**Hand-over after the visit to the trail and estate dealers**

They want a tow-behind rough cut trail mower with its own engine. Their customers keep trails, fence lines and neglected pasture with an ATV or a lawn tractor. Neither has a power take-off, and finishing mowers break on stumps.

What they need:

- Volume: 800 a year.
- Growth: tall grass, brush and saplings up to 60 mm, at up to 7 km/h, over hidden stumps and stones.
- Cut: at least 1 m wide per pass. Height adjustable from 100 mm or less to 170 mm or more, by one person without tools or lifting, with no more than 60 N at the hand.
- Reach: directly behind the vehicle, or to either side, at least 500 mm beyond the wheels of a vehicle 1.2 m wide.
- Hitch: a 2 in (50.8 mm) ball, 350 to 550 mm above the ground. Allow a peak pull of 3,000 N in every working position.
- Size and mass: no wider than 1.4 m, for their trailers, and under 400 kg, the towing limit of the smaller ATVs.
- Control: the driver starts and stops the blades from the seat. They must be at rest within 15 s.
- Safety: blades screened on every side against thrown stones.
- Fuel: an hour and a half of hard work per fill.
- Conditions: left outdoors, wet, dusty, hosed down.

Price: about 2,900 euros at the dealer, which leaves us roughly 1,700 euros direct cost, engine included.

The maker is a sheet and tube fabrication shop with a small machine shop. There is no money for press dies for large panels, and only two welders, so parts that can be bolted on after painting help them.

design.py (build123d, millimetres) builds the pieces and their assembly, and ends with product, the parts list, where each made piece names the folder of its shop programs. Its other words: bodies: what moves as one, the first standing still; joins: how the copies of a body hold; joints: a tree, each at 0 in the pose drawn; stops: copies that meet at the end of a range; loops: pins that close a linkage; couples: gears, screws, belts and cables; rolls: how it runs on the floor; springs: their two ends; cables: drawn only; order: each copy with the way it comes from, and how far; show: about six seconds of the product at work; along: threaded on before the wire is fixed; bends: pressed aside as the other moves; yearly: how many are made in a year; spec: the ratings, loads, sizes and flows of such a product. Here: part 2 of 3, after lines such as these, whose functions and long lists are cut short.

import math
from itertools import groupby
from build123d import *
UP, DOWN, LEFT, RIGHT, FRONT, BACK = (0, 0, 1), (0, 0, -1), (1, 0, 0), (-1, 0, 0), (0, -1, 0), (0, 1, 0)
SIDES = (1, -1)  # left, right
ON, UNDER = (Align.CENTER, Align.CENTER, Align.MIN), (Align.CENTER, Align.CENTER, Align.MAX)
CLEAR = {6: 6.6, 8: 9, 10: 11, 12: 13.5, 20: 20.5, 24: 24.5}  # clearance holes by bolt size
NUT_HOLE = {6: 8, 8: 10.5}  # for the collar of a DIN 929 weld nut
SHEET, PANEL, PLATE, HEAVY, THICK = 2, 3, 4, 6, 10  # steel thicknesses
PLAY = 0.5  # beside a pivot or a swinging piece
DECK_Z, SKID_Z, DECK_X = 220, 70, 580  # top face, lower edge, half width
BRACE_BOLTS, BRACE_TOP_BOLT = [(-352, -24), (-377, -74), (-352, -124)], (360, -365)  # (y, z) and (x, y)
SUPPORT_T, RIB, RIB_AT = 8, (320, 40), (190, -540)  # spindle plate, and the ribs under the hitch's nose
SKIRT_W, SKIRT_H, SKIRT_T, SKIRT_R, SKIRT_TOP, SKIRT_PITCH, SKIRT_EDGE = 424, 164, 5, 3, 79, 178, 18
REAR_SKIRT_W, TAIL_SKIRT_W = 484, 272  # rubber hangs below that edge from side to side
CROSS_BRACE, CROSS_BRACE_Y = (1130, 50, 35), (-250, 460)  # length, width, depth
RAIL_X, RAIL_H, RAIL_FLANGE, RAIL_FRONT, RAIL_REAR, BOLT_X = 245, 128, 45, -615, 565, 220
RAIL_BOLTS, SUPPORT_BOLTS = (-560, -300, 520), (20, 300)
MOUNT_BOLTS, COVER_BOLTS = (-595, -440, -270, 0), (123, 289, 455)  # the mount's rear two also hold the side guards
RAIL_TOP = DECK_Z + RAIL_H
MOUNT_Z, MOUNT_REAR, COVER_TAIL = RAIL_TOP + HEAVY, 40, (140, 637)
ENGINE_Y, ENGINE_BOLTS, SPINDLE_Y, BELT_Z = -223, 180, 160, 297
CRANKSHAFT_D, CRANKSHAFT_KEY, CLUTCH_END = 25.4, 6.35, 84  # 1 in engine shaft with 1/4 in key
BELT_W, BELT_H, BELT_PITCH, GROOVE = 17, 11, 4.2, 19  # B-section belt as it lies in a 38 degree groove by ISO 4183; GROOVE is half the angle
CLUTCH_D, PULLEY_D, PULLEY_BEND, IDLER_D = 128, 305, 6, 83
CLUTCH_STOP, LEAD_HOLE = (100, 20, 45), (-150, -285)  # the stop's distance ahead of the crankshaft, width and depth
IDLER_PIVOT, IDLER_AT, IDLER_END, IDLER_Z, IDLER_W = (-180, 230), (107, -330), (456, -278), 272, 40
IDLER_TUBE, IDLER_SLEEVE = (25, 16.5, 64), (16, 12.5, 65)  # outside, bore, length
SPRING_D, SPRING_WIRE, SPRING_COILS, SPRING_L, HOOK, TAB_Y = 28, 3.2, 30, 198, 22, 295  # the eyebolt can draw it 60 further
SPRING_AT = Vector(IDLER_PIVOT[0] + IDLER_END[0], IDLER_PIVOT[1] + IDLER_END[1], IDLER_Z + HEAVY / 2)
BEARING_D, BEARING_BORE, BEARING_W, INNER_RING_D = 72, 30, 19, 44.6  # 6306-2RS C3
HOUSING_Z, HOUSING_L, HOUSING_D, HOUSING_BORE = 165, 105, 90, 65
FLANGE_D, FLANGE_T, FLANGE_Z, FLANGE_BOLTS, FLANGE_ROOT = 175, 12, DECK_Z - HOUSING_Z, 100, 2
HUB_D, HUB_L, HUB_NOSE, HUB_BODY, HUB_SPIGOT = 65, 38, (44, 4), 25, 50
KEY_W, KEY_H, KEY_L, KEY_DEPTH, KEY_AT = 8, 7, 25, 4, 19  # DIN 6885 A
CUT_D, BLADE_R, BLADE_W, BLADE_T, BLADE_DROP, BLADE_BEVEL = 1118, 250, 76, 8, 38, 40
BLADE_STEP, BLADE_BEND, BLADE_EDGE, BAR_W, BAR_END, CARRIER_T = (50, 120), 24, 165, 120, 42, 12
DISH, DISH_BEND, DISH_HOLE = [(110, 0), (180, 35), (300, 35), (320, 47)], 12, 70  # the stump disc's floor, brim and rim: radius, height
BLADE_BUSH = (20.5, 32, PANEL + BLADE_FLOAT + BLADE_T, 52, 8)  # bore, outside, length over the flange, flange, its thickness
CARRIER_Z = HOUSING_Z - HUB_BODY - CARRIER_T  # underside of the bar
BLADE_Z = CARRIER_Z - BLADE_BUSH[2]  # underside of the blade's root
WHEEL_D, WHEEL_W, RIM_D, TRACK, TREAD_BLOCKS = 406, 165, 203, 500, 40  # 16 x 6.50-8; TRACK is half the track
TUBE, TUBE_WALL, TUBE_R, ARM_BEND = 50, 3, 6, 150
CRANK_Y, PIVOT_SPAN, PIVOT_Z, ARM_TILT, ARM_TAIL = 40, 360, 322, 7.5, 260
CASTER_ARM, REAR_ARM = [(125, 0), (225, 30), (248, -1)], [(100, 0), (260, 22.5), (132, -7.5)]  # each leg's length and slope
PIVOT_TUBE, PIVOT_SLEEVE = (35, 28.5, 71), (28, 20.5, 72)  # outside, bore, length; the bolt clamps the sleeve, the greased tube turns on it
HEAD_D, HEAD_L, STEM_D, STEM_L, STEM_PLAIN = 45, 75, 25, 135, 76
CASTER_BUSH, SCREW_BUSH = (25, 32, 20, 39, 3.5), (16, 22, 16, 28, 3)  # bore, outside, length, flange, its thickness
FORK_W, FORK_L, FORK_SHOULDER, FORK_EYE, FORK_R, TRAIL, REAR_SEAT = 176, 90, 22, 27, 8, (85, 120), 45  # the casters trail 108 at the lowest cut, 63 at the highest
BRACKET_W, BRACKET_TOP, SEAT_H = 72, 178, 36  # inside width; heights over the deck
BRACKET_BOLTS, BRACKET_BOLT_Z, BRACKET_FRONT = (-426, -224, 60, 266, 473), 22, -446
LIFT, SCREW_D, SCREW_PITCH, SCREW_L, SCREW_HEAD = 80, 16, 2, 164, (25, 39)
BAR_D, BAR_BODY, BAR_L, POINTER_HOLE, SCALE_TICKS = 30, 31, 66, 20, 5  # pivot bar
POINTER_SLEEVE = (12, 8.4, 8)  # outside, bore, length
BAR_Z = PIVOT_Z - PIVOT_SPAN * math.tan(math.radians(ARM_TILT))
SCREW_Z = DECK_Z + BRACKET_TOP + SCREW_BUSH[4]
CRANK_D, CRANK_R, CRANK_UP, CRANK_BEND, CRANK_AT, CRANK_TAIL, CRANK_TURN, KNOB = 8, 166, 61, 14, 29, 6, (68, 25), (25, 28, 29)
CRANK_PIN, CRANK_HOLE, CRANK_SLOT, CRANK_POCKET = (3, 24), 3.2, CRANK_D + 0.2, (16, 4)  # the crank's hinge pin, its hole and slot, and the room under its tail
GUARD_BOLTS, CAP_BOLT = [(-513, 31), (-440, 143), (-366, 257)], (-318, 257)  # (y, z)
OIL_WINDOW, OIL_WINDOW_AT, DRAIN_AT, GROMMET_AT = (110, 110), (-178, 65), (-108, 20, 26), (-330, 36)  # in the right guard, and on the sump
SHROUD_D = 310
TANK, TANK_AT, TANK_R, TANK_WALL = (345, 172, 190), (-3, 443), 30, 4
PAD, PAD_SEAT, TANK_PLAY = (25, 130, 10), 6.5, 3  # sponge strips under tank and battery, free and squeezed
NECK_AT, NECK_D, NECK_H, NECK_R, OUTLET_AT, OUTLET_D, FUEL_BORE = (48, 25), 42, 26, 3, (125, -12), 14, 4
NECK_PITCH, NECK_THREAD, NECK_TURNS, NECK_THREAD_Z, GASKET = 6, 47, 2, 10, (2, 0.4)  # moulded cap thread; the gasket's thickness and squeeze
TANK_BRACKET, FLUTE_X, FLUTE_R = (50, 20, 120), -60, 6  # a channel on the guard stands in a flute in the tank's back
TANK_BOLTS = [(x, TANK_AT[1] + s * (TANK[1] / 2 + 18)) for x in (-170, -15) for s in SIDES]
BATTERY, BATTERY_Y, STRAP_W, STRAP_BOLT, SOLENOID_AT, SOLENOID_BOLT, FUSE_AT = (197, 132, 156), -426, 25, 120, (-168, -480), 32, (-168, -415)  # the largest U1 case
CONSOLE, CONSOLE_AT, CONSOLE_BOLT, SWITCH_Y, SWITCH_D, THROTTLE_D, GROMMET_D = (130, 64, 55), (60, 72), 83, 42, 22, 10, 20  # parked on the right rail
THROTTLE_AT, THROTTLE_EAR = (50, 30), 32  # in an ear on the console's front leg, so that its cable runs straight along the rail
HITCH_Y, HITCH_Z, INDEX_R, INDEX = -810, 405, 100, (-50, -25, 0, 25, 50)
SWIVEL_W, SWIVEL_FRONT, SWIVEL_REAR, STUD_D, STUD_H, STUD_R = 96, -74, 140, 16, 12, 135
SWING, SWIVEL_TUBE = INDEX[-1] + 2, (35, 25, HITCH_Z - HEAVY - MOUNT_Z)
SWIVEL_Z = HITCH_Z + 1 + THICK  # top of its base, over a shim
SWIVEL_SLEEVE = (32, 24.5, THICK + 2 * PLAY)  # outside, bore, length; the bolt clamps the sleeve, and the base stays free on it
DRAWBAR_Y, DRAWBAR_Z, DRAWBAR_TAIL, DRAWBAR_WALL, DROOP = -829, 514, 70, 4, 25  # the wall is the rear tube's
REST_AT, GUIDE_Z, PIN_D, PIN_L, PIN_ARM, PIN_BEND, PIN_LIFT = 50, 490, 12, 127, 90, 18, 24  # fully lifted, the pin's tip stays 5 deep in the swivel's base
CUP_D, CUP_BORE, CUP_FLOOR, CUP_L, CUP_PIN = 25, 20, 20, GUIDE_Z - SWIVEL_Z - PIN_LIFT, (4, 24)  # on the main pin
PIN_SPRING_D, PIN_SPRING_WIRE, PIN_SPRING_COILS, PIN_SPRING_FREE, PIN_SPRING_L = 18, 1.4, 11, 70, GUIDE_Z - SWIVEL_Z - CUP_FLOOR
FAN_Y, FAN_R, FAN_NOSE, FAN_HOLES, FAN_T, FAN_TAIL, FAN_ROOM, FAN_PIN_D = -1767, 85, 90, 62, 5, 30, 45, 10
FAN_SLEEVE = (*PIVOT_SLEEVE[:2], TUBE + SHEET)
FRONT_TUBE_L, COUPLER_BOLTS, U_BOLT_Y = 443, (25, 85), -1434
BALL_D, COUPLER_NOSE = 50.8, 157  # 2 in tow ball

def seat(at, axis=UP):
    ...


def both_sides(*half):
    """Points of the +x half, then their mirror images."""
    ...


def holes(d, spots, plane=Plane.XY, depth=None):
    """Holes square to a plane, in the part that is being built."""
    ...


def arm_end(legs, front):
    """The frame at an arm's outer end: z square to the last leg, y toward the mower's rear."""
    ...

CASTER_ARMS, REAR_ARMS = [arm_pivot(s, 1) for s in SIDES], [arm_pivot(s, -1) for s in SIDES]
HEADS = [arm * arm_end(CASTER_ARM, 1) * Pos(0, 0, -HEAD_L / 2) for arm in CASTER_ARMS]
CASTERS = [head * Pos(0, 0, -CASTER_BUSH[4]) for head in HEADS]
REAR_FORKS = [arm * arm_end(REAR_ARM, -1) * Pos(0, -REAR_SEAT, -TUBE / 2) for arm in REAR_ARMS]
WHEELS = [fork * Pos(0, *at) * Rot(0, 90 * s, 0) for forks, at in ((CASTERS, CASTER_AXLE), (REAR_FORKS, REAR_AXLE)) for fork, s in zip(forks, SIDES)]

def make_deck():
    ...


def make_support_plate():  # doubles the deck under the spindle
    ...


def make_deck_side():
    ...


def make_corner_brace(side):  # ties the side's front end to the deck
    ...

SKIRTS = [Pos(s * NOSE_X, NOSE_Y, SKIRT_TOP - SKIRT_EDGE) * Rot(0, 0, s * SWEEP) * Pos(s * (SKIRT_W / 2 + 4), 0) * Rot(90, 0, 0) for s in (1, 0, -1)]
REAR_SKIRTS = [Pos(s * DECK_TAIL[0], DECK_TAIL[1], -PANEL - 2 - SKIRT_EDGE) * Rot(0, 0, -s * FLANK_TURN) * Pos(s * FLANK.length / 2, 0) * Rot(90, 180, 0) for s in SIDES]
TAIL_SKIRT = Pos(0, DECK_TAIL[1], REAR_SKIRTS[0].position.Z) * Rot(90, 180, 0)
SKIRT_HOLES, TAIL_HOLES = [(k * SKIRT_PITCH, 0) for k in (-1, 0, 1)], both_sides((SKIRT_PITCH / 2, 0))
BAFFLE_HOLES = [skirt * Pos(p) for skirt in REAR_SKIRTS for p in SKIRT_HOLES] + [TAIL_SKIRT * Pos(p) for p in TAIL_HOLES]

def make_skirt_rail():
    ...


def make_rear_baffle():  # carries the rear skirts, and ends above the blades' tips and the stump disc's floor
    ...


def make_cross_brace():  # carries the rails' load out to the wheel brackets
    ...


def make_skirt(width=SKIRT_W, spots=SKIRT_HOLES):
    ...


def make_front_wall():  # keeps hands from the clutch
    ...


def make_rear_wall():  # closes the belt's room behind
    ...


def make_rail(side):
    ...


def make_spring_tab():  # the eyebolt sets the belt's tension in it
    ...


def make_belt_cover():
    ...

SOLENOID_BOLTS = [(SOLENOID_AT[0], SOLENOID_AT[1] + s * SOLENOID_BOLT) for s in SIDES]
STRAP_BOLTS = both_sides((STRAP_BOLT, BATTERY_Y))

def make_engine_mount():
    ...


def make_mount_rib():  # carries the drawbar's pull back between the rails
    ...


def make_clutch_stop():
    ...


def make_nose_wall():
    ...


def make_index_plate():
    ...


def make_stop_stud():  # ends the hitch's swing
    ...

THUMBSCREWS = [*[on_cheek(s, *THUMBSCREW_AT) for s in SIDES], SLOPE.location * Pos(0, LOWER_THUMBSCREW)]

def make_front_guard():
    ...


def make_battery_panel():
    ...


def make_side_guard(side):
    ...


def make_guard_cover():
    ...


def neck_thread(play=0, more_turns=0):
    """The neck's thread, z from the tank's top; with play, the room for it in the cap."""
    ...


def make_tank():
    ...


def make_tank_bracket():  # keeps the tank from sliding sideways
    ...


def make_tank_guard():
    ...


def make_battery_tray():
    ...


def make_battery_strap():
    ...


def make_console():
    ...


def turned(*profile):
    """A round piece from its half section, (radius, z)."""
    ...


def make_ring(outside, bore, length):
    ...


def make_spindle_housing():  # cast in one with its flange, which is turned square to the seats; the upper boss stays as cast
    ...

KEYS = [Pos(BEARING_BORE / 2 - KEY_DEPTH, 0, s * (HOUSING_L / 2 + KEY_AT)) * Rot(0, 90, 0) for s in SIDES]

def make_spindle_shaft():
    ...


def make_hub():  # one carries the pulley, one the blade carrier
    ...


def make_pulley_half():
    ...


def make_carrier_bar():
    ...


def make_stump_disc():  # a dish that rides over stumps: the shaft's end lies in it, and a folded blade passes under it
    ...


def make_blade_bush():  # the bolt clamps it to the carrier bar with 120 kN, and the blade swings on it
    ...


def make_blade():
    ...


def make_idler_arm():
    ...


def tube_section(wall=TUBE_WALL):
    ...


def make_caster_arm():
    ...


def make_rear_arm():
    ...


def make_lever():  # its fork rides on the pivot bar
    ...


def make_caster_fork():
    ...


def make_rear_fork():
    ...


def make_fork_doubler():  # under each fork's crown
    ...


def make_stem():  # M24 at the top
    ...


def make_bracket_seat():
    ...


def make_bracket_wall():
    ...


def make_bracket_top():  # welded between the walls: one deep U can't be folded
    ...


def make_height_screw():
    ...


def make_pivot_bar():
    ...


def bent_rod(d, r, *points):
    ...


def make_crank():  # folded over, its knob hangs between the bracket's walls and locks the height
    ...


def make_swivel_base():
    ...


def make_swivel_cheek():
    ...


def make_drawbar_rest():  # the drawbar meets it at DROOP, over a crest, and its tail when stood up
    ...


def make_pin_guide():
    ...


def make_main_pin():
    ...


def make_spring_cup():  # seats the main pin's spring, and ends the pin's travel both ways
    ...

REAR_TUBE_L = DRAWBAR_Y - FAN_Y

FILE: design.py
def make_rear_tube():
    with BuildPart() as tube:
        with BuildSketch(Plane.XZ.offset(-DRAWBAR_TAIL)):
            add(tube_section(DRAWBAR_WALL))
        extrude(amount=DRAWBAR_TAIL + REAR_TUBE_L + FAN_TAIL)
        holes(PIVOT_TUBE[0], [(0, 0)], Plane.YZ)
        holes(FAN_SLEEVE[0] + PLAY, [(0, -REAR_TUBE_L)])
        holes(FAN_PIN_D + PLAY, [(0, FAN_HOLES - REAR_TUBE_L)])
    return tube.part


def make_front_tube():
    with BuildPart() as tube:
        with BuildSketch(Plane.XZ):
            add(tube_section())
        extrude(amount=FRONT_TUBE_L)
        holes(CLEAR[10], [(y - FRONT_TUBE_L, 0) for y in COUPLER_BOLTS], Plane.YZ)
    return tube.part

def make_fan_plate():
    with BuildPart() as fan:
        with BuildSketch() as shape:
            Circle(FAN_R)
            Rectangle(2 * FAN_R, FAN_R, align=(Align.CENTER, Align.MAX), mode=Mode.SUBTRACT)
            Polygon(*both_sides((TUBE / 2 - 4, -FAN_NOSE), (TUBE / 2 + 8, -FAN_ROOM), (FAN_R, 0)), align=None)
            fillet(shape.vertices(), 8)
        extrude(amount=FAN_T)
        Hole(CLEAR[20] / 2)
        holes(FAN_PIN_D + PLAY, [Vector(0, FAN_HOLES).rotate(Axis.Z, a) for a in INDEX])
    return fan.part


def make_fan_packing():  # under the upper fan plate, so that the rear tube swings freely
    with BuildPart() as packing:
        Box(TUBE - 2 * TUBE_R, FAN_NOSE - FAN_ROOM + 5, SHEET, align=(Align.CENTER, Align.MAX, Align.MIN))
    return packing.part


# ---- Bought units

def make_tyre():
    r, w = WHEEL_D / 2, WHEEL_W / 2
    with BuildSketch() as casing:
        Polygon(*[(x, s * y) for s in SIDES for x, y in [(RIM_D / 2, w - 16), (RIM_D / 2 + 10, w - 16), (r - 62, w), (r, w)][::-s]], align=None)
        fillet(casing.vertices().group_by(Axis.X)[-1], 48)
    with BuildPart() as groove:  # one cross groove, from the crown over the shoulder
        with BuildSketch(Plane.XZ):
            with Locations((r - 30, 0)):
                Rectangle(40, w, align=Align.MIN)
            with Locations((r - 54, 0)):
                RectangleRounded(100, WHEEL_W - 8, 44, mode=Mode.SUBTRACT)
        extrude(amount=2.5, both=True)
    with BuildPart() as tyre:
        with BuildSketch(Plane.XZ):
            add(casing.sketch)
            with Locations((r, 0), (r, 24), (r, -24), (r - 2, 48), (r - 2, -48)):
                Rectangle(7, 4, mode=Mode.SUBTRACT)
        revolve(axis=Axis.Z)
        with PolarLocations(0, TREAD_BLOCKS):
            add([groove.part, Rot(0, 0, 180 / TREAD_BLOCKS) * Rot(180, 0, 0) * groove.part], mode=Mode.SUBTRACT)
    return tyre.part


def make_rim():
    r, w = RIM_D / 2, WHEEL_W / 2 - 16
    half = [(r, w), (r + 9, w), (r + 11, w + 7), (r + 8, w + 7), (r + 7, w + 3), (r - 3, w + 3), (r - 5, 34), (r - 22, 22), (52, 22), (40, 32), (27, 32), (27, 56), (23.5, 56)]
    with BuildPart() as rim:
        add(turned(*half, *[(x, -z) for x, z in half[::-1]]))
        with Locations(Pos(84, 0, 22) * Rot(0, -25, 0)):  # valve
            Cylinder(4.5, 36, align=ON)
        with Locations(Pos(0, 25, 44) * Rot(-70, 0, 0)):  # grease nipple
            Cylinder(3.5, 16, align=ON)
    return rim.part


def make_wheel_bearings():  # both bearings and the sleeve that the axle clamps, as one piece
    with BuildPart() as bearings:
        Cylinder(14, FORK_W)
        with Locations((0, 0, 50), (0, 0, -50)):
            Cylinder(23.5, 16)
        Hole(10.05)
    return bearings.part


ENGINE_POSTS = [seat((-141, -85, 130), RIGHT), seat((96, -60, 52)), seat((-180, 150, 230), RIGHT)]  # starter, earth, fuel inlet
ENGINE_POSTS += [seat((-118, y, 172), RIGHT) for y in (0, 14, 28, 42)]  # magneto, regulator, carburettor valve, throttle


def make_engine():
    r = SHROUD_D / 2
    with BuildPart() as engine:
        with BuildSketch(Plane.XY.offset(205)) as plan:  # fan shroud
            Circle(r)
            Polygon(*both_sides((120, 0), (178, 150), (150, 225), (70, 275)), align=None)
            fillet(plan.vertices().filter_by(lambda v: v.Y > 20), 30)
        extrude(amount=135)
        fillet(engine.faces().sort_by(Axis.Z)[-1].edges(), 22)
        with BuildSketch():  # sump
            RectangleRounded(ENGINE_BOLTS + 36, ENGINE_BOLTS + 36, 18)
        extrude(amount=40)
        Cylinder(108, 215, align=ON)
        for s in SIDES:  # finned cylinders with their rocker covers
            with Locations(Pos(0, 0, 130) * Rot(0, 0, s * 38)):
                with Locations((0, 165, 0)):
                    Box(80, 150, 95)
                with Locations(*[(0, y, 0) for y in range(115, 215, 16)]):
                    Box(104, 5, 120)
        add(turned((0, 335), (138, 335), (134, 372), (120, 380), (118, 400), (113, 404), (111, 418), (0, 418)))  # flywheel guard
        with BuildSketch(Plane.XY.offset(330)) as lid:  # air cleaner
            Polygon(*both_sides((112, 150), (112, 235), (55, 272)), align=None)
            fillet(lid.vertices(), 18)
        extrude(amount=38, taper=6)
        with BuildSketch(Plane.XY.offset(368)):
            offset(lid.sketch, -14)
        extrude(amount=14, taper=20)
        with Locations(Pos(0, 0, 305) * Rot(0, 0, -38) * Pos(r - 8, 0)):  # fuel pump
            Box(30, 52, 38)
        with Locations((-172, -25, 20)):  # oil filler and dipstick
            Cylinder(11, 250, align=ON)
            Box(150, 30, 40, align=(Align.MIN, Align.CENTER, Align.CENTER))
        with Locations((-172, -25, 270)):
            Cylinder(19, 22, align=ON)
        with Locations(Pos(-130, 50, 70) * Rot(0, 90, 0)):  # oil filter
            Cylinder(34, 90)
        with Locations((-95, -85, 95)):  # starter
            Cylinder(36, 115, align=ON)
        with Locations(*ENGINE_POSTS):
            Cylinder(3.5, 30, align=UNDER)
        with Locations(*[Pos(s * 95, 255, 150) * Rot(90, 0, 0) for s in SIDES]):  # exhaust pipes
            Cylinder(14, 120)
        holes(35, [(0, 0)], depth=60)
        holes(10, [p.position for p in GridLocations(ENGINE_BOLTS, ENGINE_BOLTS, 2, 2)], depth=30)
        holes(12, [(0, 0)], Plane(DRAIN_AT, z_dir=RIGHT), 15)
        add(make_muffler(), mode=Mode.SUBTRACT)
    return engine.part


def make_muffler():
    with BuildPart() as muffler:
        with Locations(Pos(10, 338, 160) * Rot(0, 90, 0)):
            Cylinder(50, 380)
        fillet(muffler.edges().filter_by(GeomType.CIRCLE), 10)
        with BuildSketch(Plane.YZ.offset(10)):  # heat shield
            with Locations((338, 160)):
                Polygon(*both_sides((46, 0), (54, 28), (28, 56)), align=None)
        extrude(amount=178, both=True)
        with Locations(Pos(185, 315, 128) * Rot(125, 0, 0)):  # tail pipe
            Cylinder(16, 50, align=ON)
    return muffler.part


def make_crankshaft():
    with BuildPart() as shaft:
        with Locations((0, 0, -12)):
            Cylinder(35 / 2, 72, align=ON)
        Cylinder(CRANKSHAFT_D / 2, CLUTCH_END - 4, align=UNDER)
        holes(11.11, [(0, 0, 4 - CLUTCH_END)], depth=62)  # 7/16-20
        with Locations((CRANKSHAFT_D / 2, 0, -20)):
            Box(CRANKSHAFT_KEY, CRANKSHAFT_KEY, CLUTCH_END, align=UNDER, mode=Mode.SUBTRACT)
    return shaft.part


def make_clutch_rotor():
    z, r, w = BELT_Z - MOUNT_Z, CLUTCH_D / 2, BELT_W / 2
    deep = BELT_H + 3
    root = w - deep * math.tan(math.radians(GROOVE))
    with BuildPart() as rotor:
        add(turned((CRANKSHAFT_D / 2, -12), (28, -12), (28, -14), (22, -14), (22, -38), (28, -38), (28, -39), (75, -39), (75, -46), (r, -46), (r, z + w), (r - deep, z + root), (r - deep, z - root),
                   (r, z - w), (r, z - w - 3), (22, z - w - 3), (22, -CLUTCH_END), (CRANKSHAFT_D / 2, -CLUTCH_END)))
        with Locations((CRANKSHAFT_D / 2, 0, -48)):
            Box(CRANKSHAFT_KEY, CRANKSHAFT_KEY, 48)
    return rotor.part


def make_clutch_coil():
    with BuildPart() as coil:
        with Locations((0, 0, -38)):
            Cylinder(72, 24, align=ON)
            Box(40, CLUTCH_STOP[0] + 22, 4, align=(Align.CENTER, Align.MAX, Align.MIN))
        Hole(22)
        with Locations((0, -CLUTCH_STOP[0], -36)):
            Box(HEAVY + 1, CLUTCH_STOP[1] + 2, 10, mode=Mode.SUBTRACT)
    return coil.part


def make_belt():
    wheels = [(Vector(0, ENGINE_Y), CLUTCH_D / 2 - BELT_PITCH), (Vector(0, SPINDLE_Y), PULLEY_D / 2 - BELT_PITCH), (Vector(IDLER_PIVOT) + IDLER_AT, -IDLER_D / 2 - BELT_PITCH)]
    runs = []
    for (a, ra), (b, rb) in zip(wheels, wheels[1:] + wheels[:1]):
        out = (b - a).normalized().rotate(Axis.Z, -math.degrees(math.acos((ra - rb) / (b - a).length)))
        runs.append((a + out * ra, b + out * rb))
    along, low = (runs[0][1] - runs[0][0]).normalized(), BELT_W / 2 - BELT_H * math.tan(math.radians(GROOVE))
    with BuildPart() as belt:
        with BuildLine():
            for run, following in zip(runs, runs[1:] + runs[:1]):
                TangentArc(run[1], following[0], tangent=Line(*run) % 1)
        with BuildSketch(Plane(runs[0][0], x_dir=UP, z_dir=-along)):
            Polygon(*both_sides((low, BELT_H - BELT_PITCH), (BELT_W / 2, -BELT_PITCH)), align=None)
        sweep()
    return belt.part


def make_idler_pulley():
    r = IDLER_D / 2
    half = [(20, 6), (r - 3, 6), (r - 3, 14), (r + 5, 14), (r + 5, 12), (r, 11)]
    return turned(*half, *[(x, -z) for x, z in half[::-1]])


def make_idler_bearing():
    low = IDLER_Z + HEAVY - BELT_Z
    return turned((5.05, low), (10, low), (10, -6), (20, -6), (20, 6), (10, 6), (10, 14), (5.05, 14))


def make_eyebolt():
    with BuildPart() as bolt:
        Torus(14, 4.5, rotation=(90, 0, 0))
        with Locations((0, 0, -14)):
            Cylinder(5, 110, align=UNDER)
    return bolt.part


def make_coupler():  # for 50 mm tube; the origin is the middle of the tube's end
    w, low, ball = TUBE / 2 + PANEL, -TUBE / 2 - 2, (0, 45 - COUPLER_NOSE, -10)
    with BuildPart() as coupler:
        with BuildSketch(Plane.XZ.offset(-110)) as section:
            Polygon(*both_sides((w, low), (w, w)), align=None)
            fillet(section.vertices().group_by(Axis.Y)[-1], TUBE_R + PANEL)
        extrude(amount=145)
        with BuildSketch(Plane.XZ.offset(35)):
            add(section.sketch)
        with BuildSketch(Plane.XZ.offset(-ball[1])) as neck:
            Polygon(*both_sides((w, low), (w, w - 10)), align=None)
            fillet(neck.vertices().group_by(Axis.Y)[-1], 22)
        loft()
        with Locations(ball):
            Sphere(BALL_D / 2 + 6, arc_size1=0, align=ON)
            Cylinder(BALL_D / 2 + 6, ball[2] - low, align=UNDER)
        with BuildSketch(Plane.XY.offset(low)):  # rim
            with Locations((0, -COUPLER_NOSE)):
                rim = Rectangle(2 * w + 28, COUPLER_NOSE + 110, align=(Align.CENTER, Align.MIN))
            fillet(rim.vertices().group_by(Axis.Y)[0], w + 13)
        extrude(amount=PANEL)
        with Locations((0, -38, w - 4)):  # latch and its lever
            Box(26, 34, 20, align=ON)
        with Locations(Pos(0, -48, w + 12) * Rot(14, 0, 0)):
            Box(18, 82, 5, align=(Align.CENTER, Align.MIN, Align.MIN))
        with Locations(ball):
            Sphere(BALL_D / 2, mode=Mode.SUBTRACT)
            Cylinder(BALL_D / 2, 30, align=UNDER, mode=Mode.SUBTRACT)
        with BuildSketch(Plane.XZ.offset(30)):
            with Locations((0, -TUBE / 2)):
                RectangleRounded(TUBE, 2 * TUBE, TUBE_R)
        extrude(amount=-150, mode=Mode.SUBTRACT)
        holes(CLEAR[10], [(y, 0) for y in COUPLER_BOLTS], Plane.YZ)
    return coupler.part


FAN_H = TUBE + SHEET + 2 * FAN_T

def make_fan_pin():
    with BuildPart() as pin:
        Cylinder(8, 10, align=ON)
        Cylinder(FAN_PIN_D / 2, FAN_H + 12, align=UNDER)
        holes(2.5, [(0, 5), (0, -FAN_H - 6)], Plane.YZ)
    return pin.part

def make_fan_pin_wire():
    return bent_rod(2.5, 8, (-9, 0, 5), (56, 0, 5), (56, 0, -FAN_H - 6), (-9, 0, -FAN_H - 6))


U_BOLT_R = 31


def make_u_bolt():  # guides the console's lead along the drawbar in use
    corner = TUBE / 2 - TUBE_R
    spring = corner - math.sqrt((U_BOLT_R - 3 - TUBE_R) ** 2 - corner ** 2)  # the bow bears on the tube's corners
    with BuildPart() as bolt:
        with BuildLine(Plane.XZ):
            Line((U_BOLT_R, -42), (U_BOLT_R, spring))
            CenterArc((0, spring), U_BOLT_R, 0, 180)
            Line((-U_BOLT_R, spring), (-U_BOLT_R, -42))
        with BuildSketch(Plane((U_BOLT_R, 0, -42))):
            Circle(3)
        sweep()
    return bolt.part


def make_u_bolt_plate():
    with BuildPart() as plate:
        with BuildSketch():
            SlotCenterToCenter(2 * U_BOLT_R, 16)
        extrude(amount=-PANEL)
        holes(CLEAR[6], both_sides((U_BOLT_R, 0)))
    return plate.part


POSTS = [(s * 72, 42, BATTERY[2] + 22) for s in SIDES]  # minus, plus
SOLENOID_POSTS = [(0, 11, 64), (0, -11, 64), (13, 0, 58), (-13, 0, 58)]  # battery, starter, both ends of the coil
FUSE_POSTS = [(0, y, 26) for y in (20, 42)]


def make_battery():
    with BuildPart() as battery:
        Box(*BATTERY, align=ON)
        fillet(battery.edges(), 4)
        with Locations(*POSTS):
            Box(18, 8, 22, align=UNDER)
    return battery.part


def make_solenoid():
    with BuildPart() as solenoid:
        with BuildSketch():
            SlotCenterToCenter(2 * SOLENOID_BOLT, 18, rotation=90)
        extrude(amount=SHEET)
        Cylinder(20, 50, align=ON)
        with Locations(*SOLENOID_POSTS):
            Cylinder(3, 14, align=UNDER)
        holes(CLEAR[6], [(0, s * SOLENOID_BOLT) for s in SIDES])
    return solenoid.part


def make_fuse_holder():
    with BuildPart() as holder:
        with Locations((0, -8)):
            Box(16, 30, SHEET, align=(Align.CENTER, Align.MIN, Align.MIN))
        with Locations((0, 31)):
            Box(16, 36, FUSE_POSTS[0][2], align=ON)
        Hole(CLEAR[6] / 2)
    return holder.part


def make_throttle():
    with BuildPart() as throttle:
        add(turned((0, -25), (THROTTLE_D / 2, -25), (THROTTLE_D / 2, 0), (8, 0), (8, 3), (3, 3), (3, 20), (0, 20)))
        with Locations(Pos(0, 0, 22) * Rot(90, 0, 0)):
            Cylinder(5, 44)
    return throttle.part


def make_switch(key):
    with BuildPart() as switch:
        add(turned((0, -40), (SWITCH_D / 2, -40), (SWITCH_D / 2, 0), (15, 0), (14, 5), (0, 5)))
        with Locations((0, 0, 5)):
            Box(20, 3, 24, align=ON) if key else add(turned((0, 0), (5, 0), (5, 8), (14, 12), (14, 17), (0, 19)))
    return switch.part


def make_fuel_cap():  # z from the tank's top
    rim, roof = SHEET + 2, NECK_H + GASKET[0] - GASKET[1]
    with BuildPart() as cap:
        with Locations((0, 0, rim)):
            Cylinder(33, roof + 4 - rim, align=ON)
        fillet(cap.edges().sort_by(Axis.Z)[-1], 5)
        with PolarLocations(37, 10):
            Cylinder(7, 2 * roof, align=ON, mode=Mode.SUBTRACT)
        holes(NECK_D + 1, [(0, 0)], depth=roof)
        add(neck_thread(0.3, 2), mode=Mode.SUBTRACT)
    return cap.part


def make_drain_valve():  # on a pipe that reaches out through the guard
    with BuildPart() as valve:
        add(turned((0, -12), (6, -12), (6, 0), (8, 0), (8, 150), (11, 150), (11, 180), (5, 180), (5, 190), (6, 190), (4.5, 200), (0, 200)))
        add(hexagon(19, 8))
        with Locations((0, 0, 165)):
            Cylinder(4, 32, rotation=(90, 0, 0))
        with Locations((0, 16, 165)):
            Box(24, 4, 8)
    return valve.part


def make_fuel_bush():  # squeezed by a fifth between the elbow and the tank
    r = OUTLET_D / 2 + 0.4
    return turned((4, -8), (r - 0.5, -8), (r + 0.8, -TANK_WALL), (r, -TANK_WALL), (r, 0), (11, 0), (11, 3), (4, 3))


def make_fuel_outlet():  # barbed elbow with its dip tube
    with BuildPart() as outlet:
        add(turned((0, 12 - TANK[2]), (3.5, 12 - TANK[2]), (3.5, -14), (4.8, -8), (4.3, -8), (4.3, 3), (6, 3), (6, 16), (0, 16)))
        with Locations(Pos(0, 0, 10) * Rot(-90, 0, 0)):
            Cylinder(3.5, 24, align=ON)
            Cylinder(FUEL_BORE / 2, 24, align=ON, mode=Mode.SUBTRACT)
        with Locations((0, 0, 13)):
            Cylinder(FUEL_BORE / 2, TANK[2] + 1, align=UNDER, mode=Mode.SUBTRACT)
    return outlet.part


def make_tube_plug():
    with BuildPart() as plug:
        for inset, length in ((0, 4), (TUBE_WALL - 0.03, -17)):
            with BuildSketch():
                RectangleRounded(TUBE - 2 * inset, TUBE - 2 * inset, TUBE_R - inset)
            extrude(amount=length)
    return plug.part


def make_bush(bore, outside, length, flange, t):
    r = (outside + 0.045) / 2  # r7, for a reamed hole
    return turned((bore / 2, t), (bore / 2, t - length), (r, t - length), (r, 0), (flange / 2, 0), (flange / 2, t))


def make_grommet(t):
    r = GROMMET_D / 2
    return turned((7.5, -t - 3), (r, -t - 3), (r + 1.5, -t), (r, -t), (r, 0), (r + 3, 0), (r + 3, 3), (7.5, 3))


def make_key():
    with BuildPart() as key:
        with BuildSketch():
            SlotOverall(KEY_L, KEY_W)
        extrude(amount=KEY_H)
    return key.part


# ---- Fasteners

PITCH = {6: 1, 8: 1.25, 10: 1.5, 12: 1.75, 16: 2, 20: 2.5, 22: 1, 24: 3}
FLANGED = {6: (10, 6.6, 14.2), 8: (13, 8.1, 18), 10: (15, 9.2, 22.3), 12: (16, 11.5, 26.6)}  # across flats, head height, flange
HEX = {6: (10, 4, 5.2), 10: (16, 6.4, 8.4), 11.11: (16, 7, 0), 12: (18, 7.5, 10.8), 16: (24, 10, 14.8), 20: (30, 12.5, 18), 24: (36, 15, 21.5)}  # across flats, head, nut
FLANGE_NUTS = {6: (10, 6, 14.2), 8: (13, 8, 17.9), 10: (15, 10, 21.8), 12: (18, 12, 26)}
WELD_NUTS = {6: (11, 5), 8: (14, 6.5)}
WASHERS = {12: (24, 13, 2.5), 20: (37, 21, 3), 24: (44, 25, 4)}
PUSH_NUT = (16, CRANK_D - 0.3, 0.4)


def hexagon(flats, height, flange=0):
    with BuildPart() as head:
        with BuildSketch():
            RegularPolygon(flats / 2, 6, major_radius=False)
        extrude(amount=height)
        Cone(flats / 2 + 1.7 * height, flats / 2 - 0.2, height, align=ON, mode=Mode.INTERSECT)
        if flange:
            Cylinder(flange / 2, flange / 12, align=ON)
    return head.part


def make_bolt(d, length, flanged=False):
    with BuildPart() as bolt:
        add(hexagon(*FLANGED[d]) if flanged else hexagon(*HEX[d][:2]))
        Cylinder(d / 2, length, align=UNDER)
    return bolt.part


def make_nut(d, flats, height, flange=0, collar=0):
    with BuildPart() as nut:
        add(hexagon(flats, height, flange))
        if collar:
            with Locations((0, 0, height)):
                Cone(0.47 * flats, 0.4 * flats, collar, align=ON)
        Hole(d / 2)
    return nut.part


def make_weld_nut(d):
    with BuildPart() as nut:
        add(hexagon(*WELD_NUTS[d]))
        Cylinder(NUT_HOLE[d] / 2 - 0.05, 0.8, align=UNDER)
        Hole(d / 2)
    return nut.part


def make_locknut(d):
    return make_nut(d, HEX[d][0], HEX[d][2], collar=0.3 * d)


def make_spring_pin(d, length):
    return turned((0, 0), (d / 2 + 0.04, 0), (d / 2 + 0.04, -length), (0, -length))


def make_thumbscrew():
    return turned((0, -16), (3, -16), (3, 0), (6, 0), (6, 10), (12, 10), (12, 15), (0, 15))


def behind(place, grip):
    """The seat of a nut, a grip behind its bolt's head."""
    return place * Pos(0, 0, -grip) * Rot(180, 0, 0)


# ---- Places
DECK, MOUNT, COVER, SPINDLE = Pos(0, 0, DECK_Z), Pos(0, 0, MOUNT_Z), Pos(0, 0, RAIL_TOP + PANEL), Pos(0, SPINDLE_Y)
ENGINE, IDLER, SWIVEL = MOUNT * Pos(0, ENGINE_Y), Pos(*IDLER_PIVOT), Pos(0, HITCH_Y, SWIVEL_Z)
IDLER_WHEEL, CARRIER = IDLER * Pos(*IDLER_AT, BELT_Z), SPINDLE * Pos(0, 0, CARRIER_Z)
SHAFT, HUBS = SPINDLE * Pos(0, 0, HOUSING_Z + HOUSING_L / 2), [SPINDLE * Pos(0, 0, HOUSING_Z + HOUSING_L), SPINDLE * Pos(0, 0, HOUSING_Z) * Rot(180, 0, 0)]
BEARINGS = [SPINDLE * Pos(0, 0, z) for z in (HOUSING_Z + HOUSING_L - BEARING_W, HOUSING_Z)]
BLADES = [SPINDLE * Rot(0, 0, a) * Pos(BLADE_R, 0, BLADE_Z) for a in (0, 180)]
BRACKETS = [DECK * Pos(s * TRACK, CRANK_Y) for s in SIDES]
SCREWS = [Pos(s * TRACK, CRANK_Y, SCREW_Z) * Rot(0, 0, turn) for s, turn in zip(SIDES, CRANK_TURN)]
CRANKS = [screw * Pos(0, 0, CRANK_AT) for screw in SCREWS]
KNOBS = [crank * Pos(CRANK_R, 0, KNOB[2]) for crank in CRANKS]
BARS = [Pos(s * TRACK, CRANK_Y, BAR_Z) * Rot(0, 90 * s, 0) for s in SIDES]
DRAWBAR, FAN = Pos(0, DRAWBAR_Y, DRAWBAR_Z), Pos(0, FAN_Y, DRAWBAR_Z)
TONGUE = FAN * Pos(0, -FAN_ROOM, -SHEET / 2)
COUPLER, U_BOLT = TONGUE * Pos(0, -FRONT_TUBE_L), Pos(0, U_BOLT_Y, DRAWBAR_Z)
FAN_PIN = FAN * Pos(0, FAN_HOLES, FAN_H / 2) * Rot(0, 0, 25)
TANK_PLACE, BATTERY_PLACE = COVER * Pos(*TANK_AT, PAD_SEAT), MOUNT * Pos(0, BATTERY_Y, SHEET + PAD_SEAT)
PADS = [place * Pos(s * x, 0, -PAD_SEAT) for place, x in ((TANK_PLACE, 100), (BATTERY_PLACE, 60)) for s in SIDES]
CUP, IDLER_FOOT = SWIVEL * Pos(0, INDEX_R), IDLER * DECK * Pos(0, 0, WASHERS[12][2])
NECK, GROMMET = TANK_PLACE * Pos(*NECK_AT, TANK[2]), MOUNT * seat((-RAIL_X, *GROMMET_AT), RIGHT)
CONSOLE_PLACE = DECK * Plane((-RAIL_X, *CONSOLE_AT), x_dir=FRONT, z_dir=RIGHT).location
SWITCHES = [CONSOLE_PLACE * Pos(s * SWITCH_Y, 0, CONSOLE[2] + SHEET) for s in SIDES]
THROTTLE = CONSOLE_PLACE * Pos(CONSOLE[0] / 2 + SHEET, *THROTTLE_AT) * Rot(0, 90, 0)
STOP_TURN = SWING + math.degrees(math.asin((SWIVEL_W + STUD_D) / 2 / STUD_R))
PIVOTS = [seat((s * TRACK, CRANK_Y - f * PIVOT_SPAN, PIVOT_Z), (s, 0, 0)) for f in (1, -1) for s in SIDES] + [seat(DRAWBAR.position, LEFT)]
PIVOT_GRIPS = [BRACKET_W / 2 + t for t in (PLATE,) * 4 + (HEAVY,)]  # half widths
SPRING_END = SPRING_AT + (0, HOOK + SPRING_L + 20.5)  # the middle of the eye
THUMB_SEATS = [MOUNT * place * Pos(0, 0, SHEET) for place in THUMBSCREWS] + [CONSOLE_PLACE * Pos(s * CONSOLE_BOLT, 0, SHEET) for s in SIDES]
THUMB_NUTS = [behind(place, SHEET + t) for place, t in zip(THUMB_SEATS, (SHEET,) * 3 + (PLATE,) * 2)]
SWIVEL_FOOT = SWIVEL * Pos(0, 0, -THICK)

# Flange bolts: size, length, and each one's seat and grip
BOLTED = {
    "Brace": (8, 20, [(DECK * seat((s * DECK_X, *p), (s, 0, 0)), 2 * PLATE) for s in SIDES for p in BRACE_BOLTS] + [(DECK * Pos(p), PANEL + PLATE) for p in both_sides(BRACE_TOP_BOLT)]),
    "Housing": (12, 40, [(SPINDLE * p * Pos(0, 0, DECK_Z + FLANGE_T), FLANGE_T + PANEL + SUPPORT_T) for p in GridLocations(FLANGE_BOLTS, FLANGE_BOLTS, 2, 2)]),
    "Rail": (10, 20, [(seat((s * BOLT_X, y, DECK_Z - PANEL), DOWN), PANEL + PLATE) for s in SIDES for y in RAIL_BOLTS]),
    "Support": (10, 30, [(seat((s * BOLT_X, y, DECK_Z - PANEL - SUPPORT_T), DOWN), SUPPORT_T + PANEL + PLATE) for s in SIDES for y in SUPPORT_BOLTS]),
    "Idler": (10, 55, [(IDLER_WHEEL * Pos(0, 0, 14), BELT_Z + 14 - IDLER_Z)]),
    "Strap": (8, 16, [(MOUNT * Pos(*p, SHEET), SHEET + HEAVY) for p in STRAP_BOLTS]),
    "Solenoid": (6, 16, [(MOUNT * Pos(*p, SHEET), SHEET + HEAVY) for p in SOLENOID_BOLTS]),
    "Fuse": (6, 16, [(MOUNT * Pos(*FUSE_AT, SHEET), SHEET + HEAVY)]),
    "Guard": (8, 16, [(MOUNT * seat((s * (RAIL_X + out), *p), (s, 0, 0)), grip * SHEET) for s in SIDES for p, out, grip in zip(GUARD_BOLTS + [CAP_BOLT], (0, 0, SHEET, SHEET), (2, 2, 3, 2))]),
    "Tank": (8, 16, [(COVER * Pos(*p, SHEET), SHEET + PANEL) for p in TANK_BOLTS]),
    "Mount": (8, 20, [(MOUNT * Pos(s * BOLT_X, y, t), t + HEAVY + PLATE) for s in SIDES for y, t in zip(MOUNT_BOLTS, (0, 0, SHEET, SHEET))]),
    "Cover": (8, 16, [(COVER * Pos(s * BOLT_X, y), PANEL + PLATE) for s in SIDES for y in COVER_BOLTS]),
    "Bracket": (8, 16, [(b * seat((s * (BRACKET_W / 2 + PLATE), y, BRACKET_BOLT_Z), (s, 0, 0)), PLATE + PANEL) for b in BRACKETS for s in SIDES for y in BRACKET_BOLTS]),
    "Skirt": (6, 20, [(DECK * skirt * Pos(*p, SKIRT_T + 1.5), 1.5 + SKIRT_T + PLATE) for skirt in SKIRTS for p in SKIRT_HOLES]),
    "Baffle": (6, 20, [(DECK * place * Pos(0, 0, SKIRT_T + 1.5), 1.5 + SKIRT_T + PANEL) for place in BAFFLE_HOLES]),
}
ON_RUBBER = ("Skirt", "Baffle")
SKIRT_WASHERS = [place * Pos(0, 0, -1.5) for name in ON_RUBBER for place, _ in BOLTED[name][2]]
CAPTIVE = ("Mount", "Cover", "Guard", "Bracket", "Strap", "Solenoid", "Fuse")  # these have weld nuts, the rubber skirts locknuts, the others flange nuts


def bolts(name):
    d, length, seats = BOLTED[name]
    bolt = make_bolt(d, length, True)
    return [place * bolt for place, _ in seats]


def nuts(name):
    d, _, seats = BOLTED[name]
    nut = make_locknut(d) if name in ON_RUBBER else make_weld_nut(d) if name in CAPTIVE else make_nut(d, *FLANGE_NUTS[d])
    return [behind(place, grip) * nut for place, grip in seats]


def each(piece, places):
    return [place * piece for place in places]


if __name__ == "__main__":
    assembly = Compound(children=[
        DECK * make_deck(),  # Deck-1
        *each(make_deck_side(), [DECK * Pos(s * (DECK_X - PLATE / 2), 0) for s in SIDES]),  # Deck side
        DECK * make_skirt_rail(),  # Skirt rail-1
        DECK * Pos(0, RAIL_FRONT - 1) * make_front_wall(),  # Front wall-1
        DECK * make_rear_wall(),  # Rear wall-1
        DECK * make_rear_baffle(),  # Rear baffle-1
        *each(make_cross_brace(), [DECK * Pos(0, y, -PANEL) for y in CROSS_BRACE_Y]),  # Cross brace
        *each(make_bracket_seat(), BRACKETS),  # Bracket seat
        DECK * make_corner_brace(1),  # Left brace-1
        DECK * make_corner_brace(-1),  # Right brace-1
        DECK * Pos(0, 0, -PANEL) * make_support_plate(),  # Support plate-1
        *each(make_skirt(), [DECK * skirt for skirt in SKIRTS]),  # Skirt
        *each(make_skirt(REAR_SKIRT_W), [DECK * skirt for skirt in REAR_SKIRTS]),  # Rear skirt
        DECK * TAIL_SKIRT * make_skirt(TAIL_SKIRT_W, TAIL_HOLES),  # Tail skirt-1
        *each(make_ring(30, 6.4, 1.5), SKIRT_WASHERS),  # Skirt washer
        DECK * make_rail(1),  # Left rail-1
        DECK * make_rail(-1),  # Right rail-1
        Pos(SPRING_AT.X, TAB_Y, SPRING_AT.Z) * make_spring_tab(),  # Spring tab-1
        Pos(0, 0, RAIL_TOP) * make_belt_cover(),  # Belt cover-1
        MOUNT * make_engine_mount(),  # Engine mount-1
        ENGINE * Pos(0, -CLUTCH_STOP[0], -HEAVY) * make_clutch_stop(),  # Clutch stop-1
        *each(make_mount_rib(), [MOUNT * Pos(*p, -HEAVY) for p in both_sides(RIB_AT)]),  # Mount rib
        MOUNT * make_nose_wall(),  # Nose wall-1
        MOUNT * Pos(0, HITCH_Y) * make_ring(*SWIVEL_TUBE),  # Swivel tube-1
        Pos(0, 0, HITCH_Z) * make_index_plate(),  # Index plate-1
        *each(make_stop_stud(), [Pos(0, HITCH_Y, HITCH_Z) * Rot(0, 0, s * STOP_TURN) * Pos(0, STUD_R) for s in SIDES]),  # Stop stud
        MOUNT * make_side_guard(1),  # Left guard-1
        MOUNT * make_side_guard(-1),  # Right guard-1
        MOUNT * make_front_guard(),  # Front guard-1
        MOUNT * make_guard_cover(),  # Guard cover-1
        MOUNT * make_battery_panel(),  # Battery panel-1
        *each(make_thumbscrew(), THUMB_SEATS),  # Thumbscrew
        *each(make_weld_nut(6), THUMB_NUTS),  # Thumbscrew nut
        *each(Box(*PAD, align=ON), PADS),  # Pad
        TANK_PLACE * make_tank(),  # Tank-1
        COVER * Pos(0, TANK_AT[1]) * make_tank_guard(),  # Tank guard-1

        TANK_PLACE * Pos(FLUTE_X, (TANK[1] + TANK_PLAY) / 2, TANK[2] / 2) * make_tank_bracket(),  # Tank bracket-1
        NECK * make_fuel_cap(),  # Fuel cap-1
        NECK * Pos(0, 0, NECK_H - GASKET[1]) * make_ring(NECK_D + 1, 30, GASKET[0]),  # Cap gasket-1
        TANK_PLACE * Pos(*OUTLET_AT, TANK[2]) * make_fuel_bush(),  # Fuel bush-1
        TANK_PLACE * Pos(*OUTLET_AT, TANK[2]) * make_fuel_outlet(),  # Fuel outlet-1
        MOUNT * Pos(0, BATTERY_Y) * make_battery_tray(),  # Battery tray-1
        BATTERY_PLACE * make_battery(),  # Battery-1
        MOUNT * Pos(0, BATTERY_Y) * make_battery_strap(),  # Battery strap-1
        MOUNT * Pos(SOLENOID_AT) * make_solenoid(),  # Solenoid-1
        MOUNT * Pos(FUSE_AT) * make_fuse_holder(),  # Fuse holder-1
        CONSOLE_PLACE * make_console(),  # Console-1
        GROMMET * make_grommet(SHEET),  # Console grommet-1
        MOUNT * Pos(LEAD_HOLE) * make_grommet(HEAVY),  # Clutch grommet-1
        SWITCHES[0] * make_switch(True),  # Key switch-1
        SWITCHES[1] * make_switch(False),  # Blade switch-1
        *each(make_nut(SWITCH_D, 26, 2.5), [behind(switch, SHEET) for switch in SWITCHES]),  # Switch nut
        THROTTLE * make_throttle(),  # Throttle-1
        behind(THROTTLE, SHEET) * make_nut(THROTTLE_D, 16, 5),  # Throttle nut-1
        ENGINE * make_engine(),  # Engine-1
        ENGINE * make_muffler(),  # Muffler-1
        ENGINE * make_crankshaft(),  # Crankshaft-1
        ENGINE * seat(DRAIN_AT, RIGHT) * make_drain_valve(),  # Drain valve-1
        *each(make_bolt(10, 30, True), [behind(ENGINE * p, HEAVY) for p in GridLocations(ENGINE_BOLTS, ENGINE_BOLTS, 2, 2)]),  # Engine bolt
        ENGINE * make_clutch_coil(),  # Clutch coil-1
        ENGINE * make_clutch_rotor(),  # Clutch rotor-1
        behind(ENGINE, CLUTCH_END) * make_ring(36, 11.5, 4),  # Clutch washer-1
        behind(ENGINE, CLUTCH_END + 4) * make_bolt(11.11, 63.5),  # Clutch bolt-1
        Pos(0, 0, BELT_Z) * make_belt(),  # Belt-1
        IDLER * Pos(0, 0, IDLER_Z) * make_idler_arm(),  # Idler arm-1
        IDLER_FOOT * make_ring(*IDLER_TUBE),  # Idler tube-1
        IDLER_FOOT * make_ring(*IDLER_SLEEVE),  # Idler sleeve-1
        *each(make_ring(*WASHERS[12]), [IDLER * DECK, IDLER_FOOT * Pos(0, 0, IDLER_SLEEVE[2])]),  # Idler washer
        behind(IDLER * DECK, PANEL + SUPPORT_T) * make_bolt(12, 100),  # Idler pivot-1
        IDLER_FOOT * Pos(0, 0, IDLER_SLEEVE[2] + WASHERS[12][2]) * make_locknut(12),  # Idler locknut-1
        IDLER_WHEEL * make_idler_pulley(),  # Idler pulley-1
        IDLER_WHEEL * make_idler_bearing(),  # Idler bearing-1
        seat(SPRING_AT + (0, HOOK), BACK) * make_ring(SPRING_D, SPRING_D - 2 * SPRING_WIRE, SPRING_L),  # Idler spring-1
        seat(SPRING_END, FRONT) * make_eyebolt(),  # Eyebolt-1
        *each(make_nut(10, 16, 8.4), [seat((SPRING_AT.X, TAB_Y - HEAVY, SPRING_AT.Z), FRONT), seat((SPRING_AT.X, TAB_Y, SPRING_AT.Z), BACK)]),  # Eyebolt nut
        SPINDLE * Pos(0, 0, HOUSING_Z) * make_spindle_housing(),  # Spindle housing-1
        *each(make_ring(BEARING_D, INNER_RING_D, BEARING_W), BEARINGS),  # Outer ring
        *each(make_ring(INNER_RING_D, BEARING_BORE, BEARING_W), BEARINGS),  # Inner ring
        SHAFT * make_spindle_shaft(),  # Spindle shaft-1
        *each(make_key(), [SHAFT * key for key in KEYS]),  # Key
        *each(make_hub(), HUBS),  # Hub
        *each(make_ring(*WASHERS[24]), [hub * Pos(0, 0, HUB_L) for hub in HUBS]),  # Spindle washer
        *each(make_locknut(24), [hub * Pos(0, 0, HUB_L + 4) for hub in HUBS]),  # Spindle nut
        *each(make_pulley_half(), [SPINDLE * Pos(0, 0, BELT_Z) * Rot(a, 0, 0) for a in (180, 0)]),  # Pulley half
        CARRIER * make_carrier_bar(),  # Carrier bar-1
        CARRIER * Pos(0, 0, -PANEL - DISH[1][1]) * make_stump_disc(),  # Stump disc-1
        *each(make_blade(), BLADES),  # Blade
        *each(make_blade_bush(), BLADES),  # Blade bush
        *each(make_bolt(20, 65), [behind(blade, BLADE_BUSH[4]) for blade in BLADES]),  # Blade bolt
        *each(make_locknut(20), [CARRIER * Pos(s * BLADE_R, 0, CARRIER_T) for s in SIDES]),  # Blade nut
        *each(make_bracket_wall(), [b * Pos(s * (BRACKET_W + PLATE) / 2, 0) for b in BRACKETS for s in SIDES]),  # Bracket wall
        *each(make_bracket_top(), [b * Pos(0, 0, BRACKET_TOP) for b in BRACKETS]),  # Bracket top
        *each(make_bush(*SCREW_BUSH), [b * Pos(0, 0, BRACKET_TOP) for b in BRACKETS]),  # Screw bush
        *each(make_height_screw(), SCREWS),  # Height screw
        *each(make_nut(16, 24, 14.8), [Pos(s * TRACK, CRANK_Y, z) for z in (BAR_Z + LIFT + BAR_D / 2, BAR_Z - BAR_D / 2 - 14.8) for s in SIDES]),  # Stop nut
        *each(make_pivot_bar(), BARS),  # Pivot bar
        *each(make_ring(*POINTER_SLEEVE), [bar * Pos(0, 0, BAR_L / 2) for bar in BARS]),  # Pointer sleeve
        *each(make_bolt(8, 20, True), [bar * Pos(0, 0, BAR_L / 2 + POINTER_SLEEVE[2]) for bar in BARS]),  # Pointer
        *each(make_crank(), CRANKS),  # Crank
        *each(make_spring_pin(*CRANK_PIN), [crank * seat((0, CRANK_PIN[1] / 2), BACK) for crank in CRANKS]),  # Crank pin
        *each(make_ring(KNOB[0], CRANK_D + PLAY, KNOB[1]), KNOBS),  # Knob
        *each(make_ring(*PUSH_NUT), [knob * Pos(0, 0, z) for z in (-PUSH_NUT[2], KNOB[1] + PLAY) for knob in KNOBS]),  # Push nut
        *each(make_caster_arm(), CASTER_ARMS),  # Caster arm
        *each(make_rear_arm(), REAR_ARMS),  # Rear arm
        *each(make_lever(), [arm * Pos(0, 0, s * (TUBE / 2 - TUBE_WALL - HEAVY / 2)) for arm in CASTER_ARMS for s in SIDES]),  # Lever
        *each(make_lever(), [arm * Pos(0, 0, s * (TUBE + HEAVY) / 2) for arm in REAR_ARMS for s in SIDES]),  # Lever
        *each(make_ring(*PIVOT_TUBE), [pivot * Pos(0, 0, -PIVOT_TUBE[2] / 2) for pivot in PIVOTS]),  # Pivot tube
        *each(make_ring(*PIVOT_SLEEVE), [pivot * Pos(0, 0, -PIVOT_SLEEVE[2] / 2) for pivot in PIVOTS]),  # Pivot sleeve
        *each(make_ring(*WASHERS[20]), [pivot * Pos(0, 0, grip) for pivot, grip in zip(PIVOTS, PIVOT_GRIPS)]),  # Pivot washer
        *each(make_bolt(20, 120), [pivot * Pos(0, 0, grip + 3) for pivot, grip in zip(PIVOTS, PIVOT_GRIPS)]),  # Pivot bolt
        *each(make_locknut(20), [behind(pivot, grip) for pivot, grip in zip(PIVOTS, PIVOT_GRIPS)]),  # Pivot nut
        *each(make_ring(HEAD_D, CASTER_BUSH[1], HEAD_L), HEADS),  # Head tube
        *each(make_bush(*CASTER_BUSH), [head * Pos(0, 0, HEAD_L) for head in HEADS] + [behind(head, 0) for head in HEADS]),  # Caster bush
        *each(make_caster_fork(), CASTERS),  # Caster fork
        *each(make_stem(), CASTERS),  # Stem
        *each(make_ring(*WASHERS[24]), [head * Pos(0, 0, HEAD_L + CASTER_BUSH[4] + 0.2) for head in HEADS]),  # Stem washer
        *each(make_locknut(24), [head * Pos(0, 0, HEAD_L + CASTER_BUSH[4] + 4.2) for head in HEADS]),  # Stem nut
        *each(make_rear_fork(), REAR_FORKS),  # Rear fork
        *each(make_fork_doubler(), [fork * Pos(0, 0, -HEAVY) for fork in CASTERS + REAR_FORKS]),  # Fork doubler
        *each(make_tube_plug(), [arm * arm_end(REAR_ARM, -1) * Rot(-90, 0, 0) for arm in REAR_ARMS]),  # Tube plug
        *each(make_tyre(), WHEELS),  # Tyre
        *each(make_rim(), WHEELS),  # Rim
        *each(make_wheel_bearings(), WHEELS),  # Wheel bearings
        *each(make_bolt(20, 220), [wheel * Pos(0, 0, FORK_W / 2 + HEAVY) for wheel in WHEELS]),  # Axle bolt
        *each(make_locknut(20), [behind(wheel, FORK_W / 2 + HEAVY) for wheel in WHEELS]),  # Axle nut
        Pos(0, HITCH_Y, HITCH_Z) * make_ring(50, 25, 1),  # Swivel shim-1
        SWIVEL * make_swivel_base(),  # Swivel base-1
        *each(make_swivel_cheek(), [SWIVEL * Pos(s * (BRACKET_W + HEAVY) / 2, 0) for s in SIDES]),  # Swivel cheek
        Pos(0, DRAWBAR_Y - REST_AT, SWIVEL_Z) * make_drawbar_rest(),  # Drawbar rest-1
        Pos(0, HITCH_Y + INDEX_R, GUIDE_Z) * make_pin_guide(),  # Pin guide-1
        SWIVEL_FOOT * make_ring(*SWIVEL_SLEEVE),  # Swivel sleeve-1
        SWIVEL_FOOT * Pos(0, 0, SWIVEL_SLEEVE[2] + WASHERS[24][2]) * make_bolt(24, 110),  # Swivel bolt-1
        *each(make_ring(*WASHERS[24]), [behind(MOUNT * Pos(0, HITCH_Y), HEAVY), SWIVEL_FOOT * Pos(0, 0, SWIVEL_SLEEVE[2])]),  # Swivel washer
        behind(MOUNT * Pos(0, HITCH_Y), HEAVY + 4) * make_locknut(24),  # Swivel nut-1
        Pos(0, HITCH_Y + INDEX_R, DRAWBAR_Z) * make_main_pin(),  # Main pin-1
        CUP * make_spring_cup(),  # Spring cup-1
        CUP * seat((0, CUP_PIN[1] / 2, CUP_FLOOR / 2), BACK) * make_spring_pin(*CUP_PIN),  # Cup pin-1
        CUP * Pos(0, 0, CUP_FLOOR) * make_ring(PIN_SPRING_D, PIN_SPRING_D - 2 * PIN_SPRING_WIRE, PIN_SPRING_L),  # Pin spring-1
        DRAWBAR * make_rear_tube(),  # Rear tube-1
        U_BOLT * make_u_bolt(),  # U-bolt-1
        U_BOLT * Pos(0, 0, -TUBE / 2) * make_u_bolt_plate(),  # U-bolt plate-1
        *each(make_locknut(6), [behind(U_BOLT * Pos(s * U_BOLT_R, 0), TUBE / 2 + PANEL) for s in SIDES]),  # U-bolt nut
        TONGUE * make_front_tube(),  # Front tube-1
        TONGUE * Pos(0, 0, TUBE / 2) * make_fan_packing(),  # Fan packing-1
        *each(make_fan_plate(), [FAN * Pos(0, 0, z) for z in (FAN_H / 2 - FAN_T, -FAN_H / 2)]),  # Fan plate
        FAN * Pos(0, 0, -FAN_SLEEVE[2] / 2) * make_ring(*FAN_SLEEVE),  # Fan sleeve-1
        FAN * Pos(0, 0, FAN_H / 2) * make_ring(*WASHERS[20]),  # Fan washer-1
        FAN * Pos(0, 0, FAN_H / 2 + 3) * make_bolt(20, 90),  # Fan bolt-1
        behind(FAN, FAN_H / 2) * make_locknut(20),  # Fan nut-1
        FAN_PIN * make_fan_pin(),  # Fan pin-1
        FAN_PIN * make_fan_pin_wire(),  # Fan pin wire-1
        COUPLER * make_coupler(),  # Coupler-1
        *each(make_ring(16, 10.5, 44), [COUPLER * seat((TUBE_WALL - TUBE / 2, y, 0), LEFT) for y in COUPLER_BOLTS]),  # Coupler sleeve
        *each(make_bolt(10, 70), [COUPLER * seat((TUBE / 2 + PANEL, y, 0), LEFT) for y in COUPLER_BOLTS]),  # Coupler bolt
        *each(make_locknut(10), [COUPLER * seat((-TUBE / 2 - PANEL, y, 0), RIGHT) for y in COUPLER_BOLTS]),  # Coupler nut
        *bolts("Brace"),  # Brace bolt
        *nuts("Brace"),  # Brace nut
        *bolts("Housing"),  # Housing bolt
        *nuts("Housing"),  # Housing nut
        *bolts("Rail"),  # Rail bolt
        *nuts("Rail"),  # Rail nut
        *bolts("Support"),  # Support bolt
        *nuts("Support"),  # Support nut
        *bolts("Idler"),  # Idler bolt
        *nuts("Idler"),  # Idler nut
        *bolts("Strap"),  # Strap bolt
        *nuts("Strap"),  # Strap nut
        *bolts("Solenoid"),  # Solenoid bolt
        *nuts("Solenoid"),  # Solenoid nut
        *bolts("Fuse"),  # Fuse bolt
        *nuts("Fuse"),  # Fuse nut
        *bolts("Guard"),  # Guard bolt
        *nuts("Guard"),  # Guard nut
        *bolts("Tank"),  # Tank bolt
        *nuts("Tank"),  # Tank nut
        *bolts("Mount"),  # Mount bolt
        *nuts("Mount"),  # Mount nut
        *bolts("Cover"),  # Cover bolt
        *nuts("Cover"),  # Cover nut
        *bolts("Bracket"),  # Bracket bolt
        *nuts("Bracket"),  # Bracket nut
        *bolts("Skirt"),  # Skirt bolt
        *nuts("Skirt"),  # Skirt nut
        *bolts("Baffle"),  # Baffle bolt
        *nuts("Baffle"),  # Baffle nut
    ])


# ---- The product
BLACK, ZINC, YELLOW, MILD = "#262626 paint", "zinc steel", "#b9ad55 zinc steel", "mild steel S235"

def copies(name, *numbers):
    return [f"{name}-{n}" for n in numbers]

def first(name, count):
    return copies(name, *range(1, count + 1))


def one(*names, n=1):
    return [f"{name}-{n}" for name in names]


def made(material, finish, *names):
    return {name: {"folder": name.lower().replace(" ", "_"), "material": material, "finish": finish} for name in names}
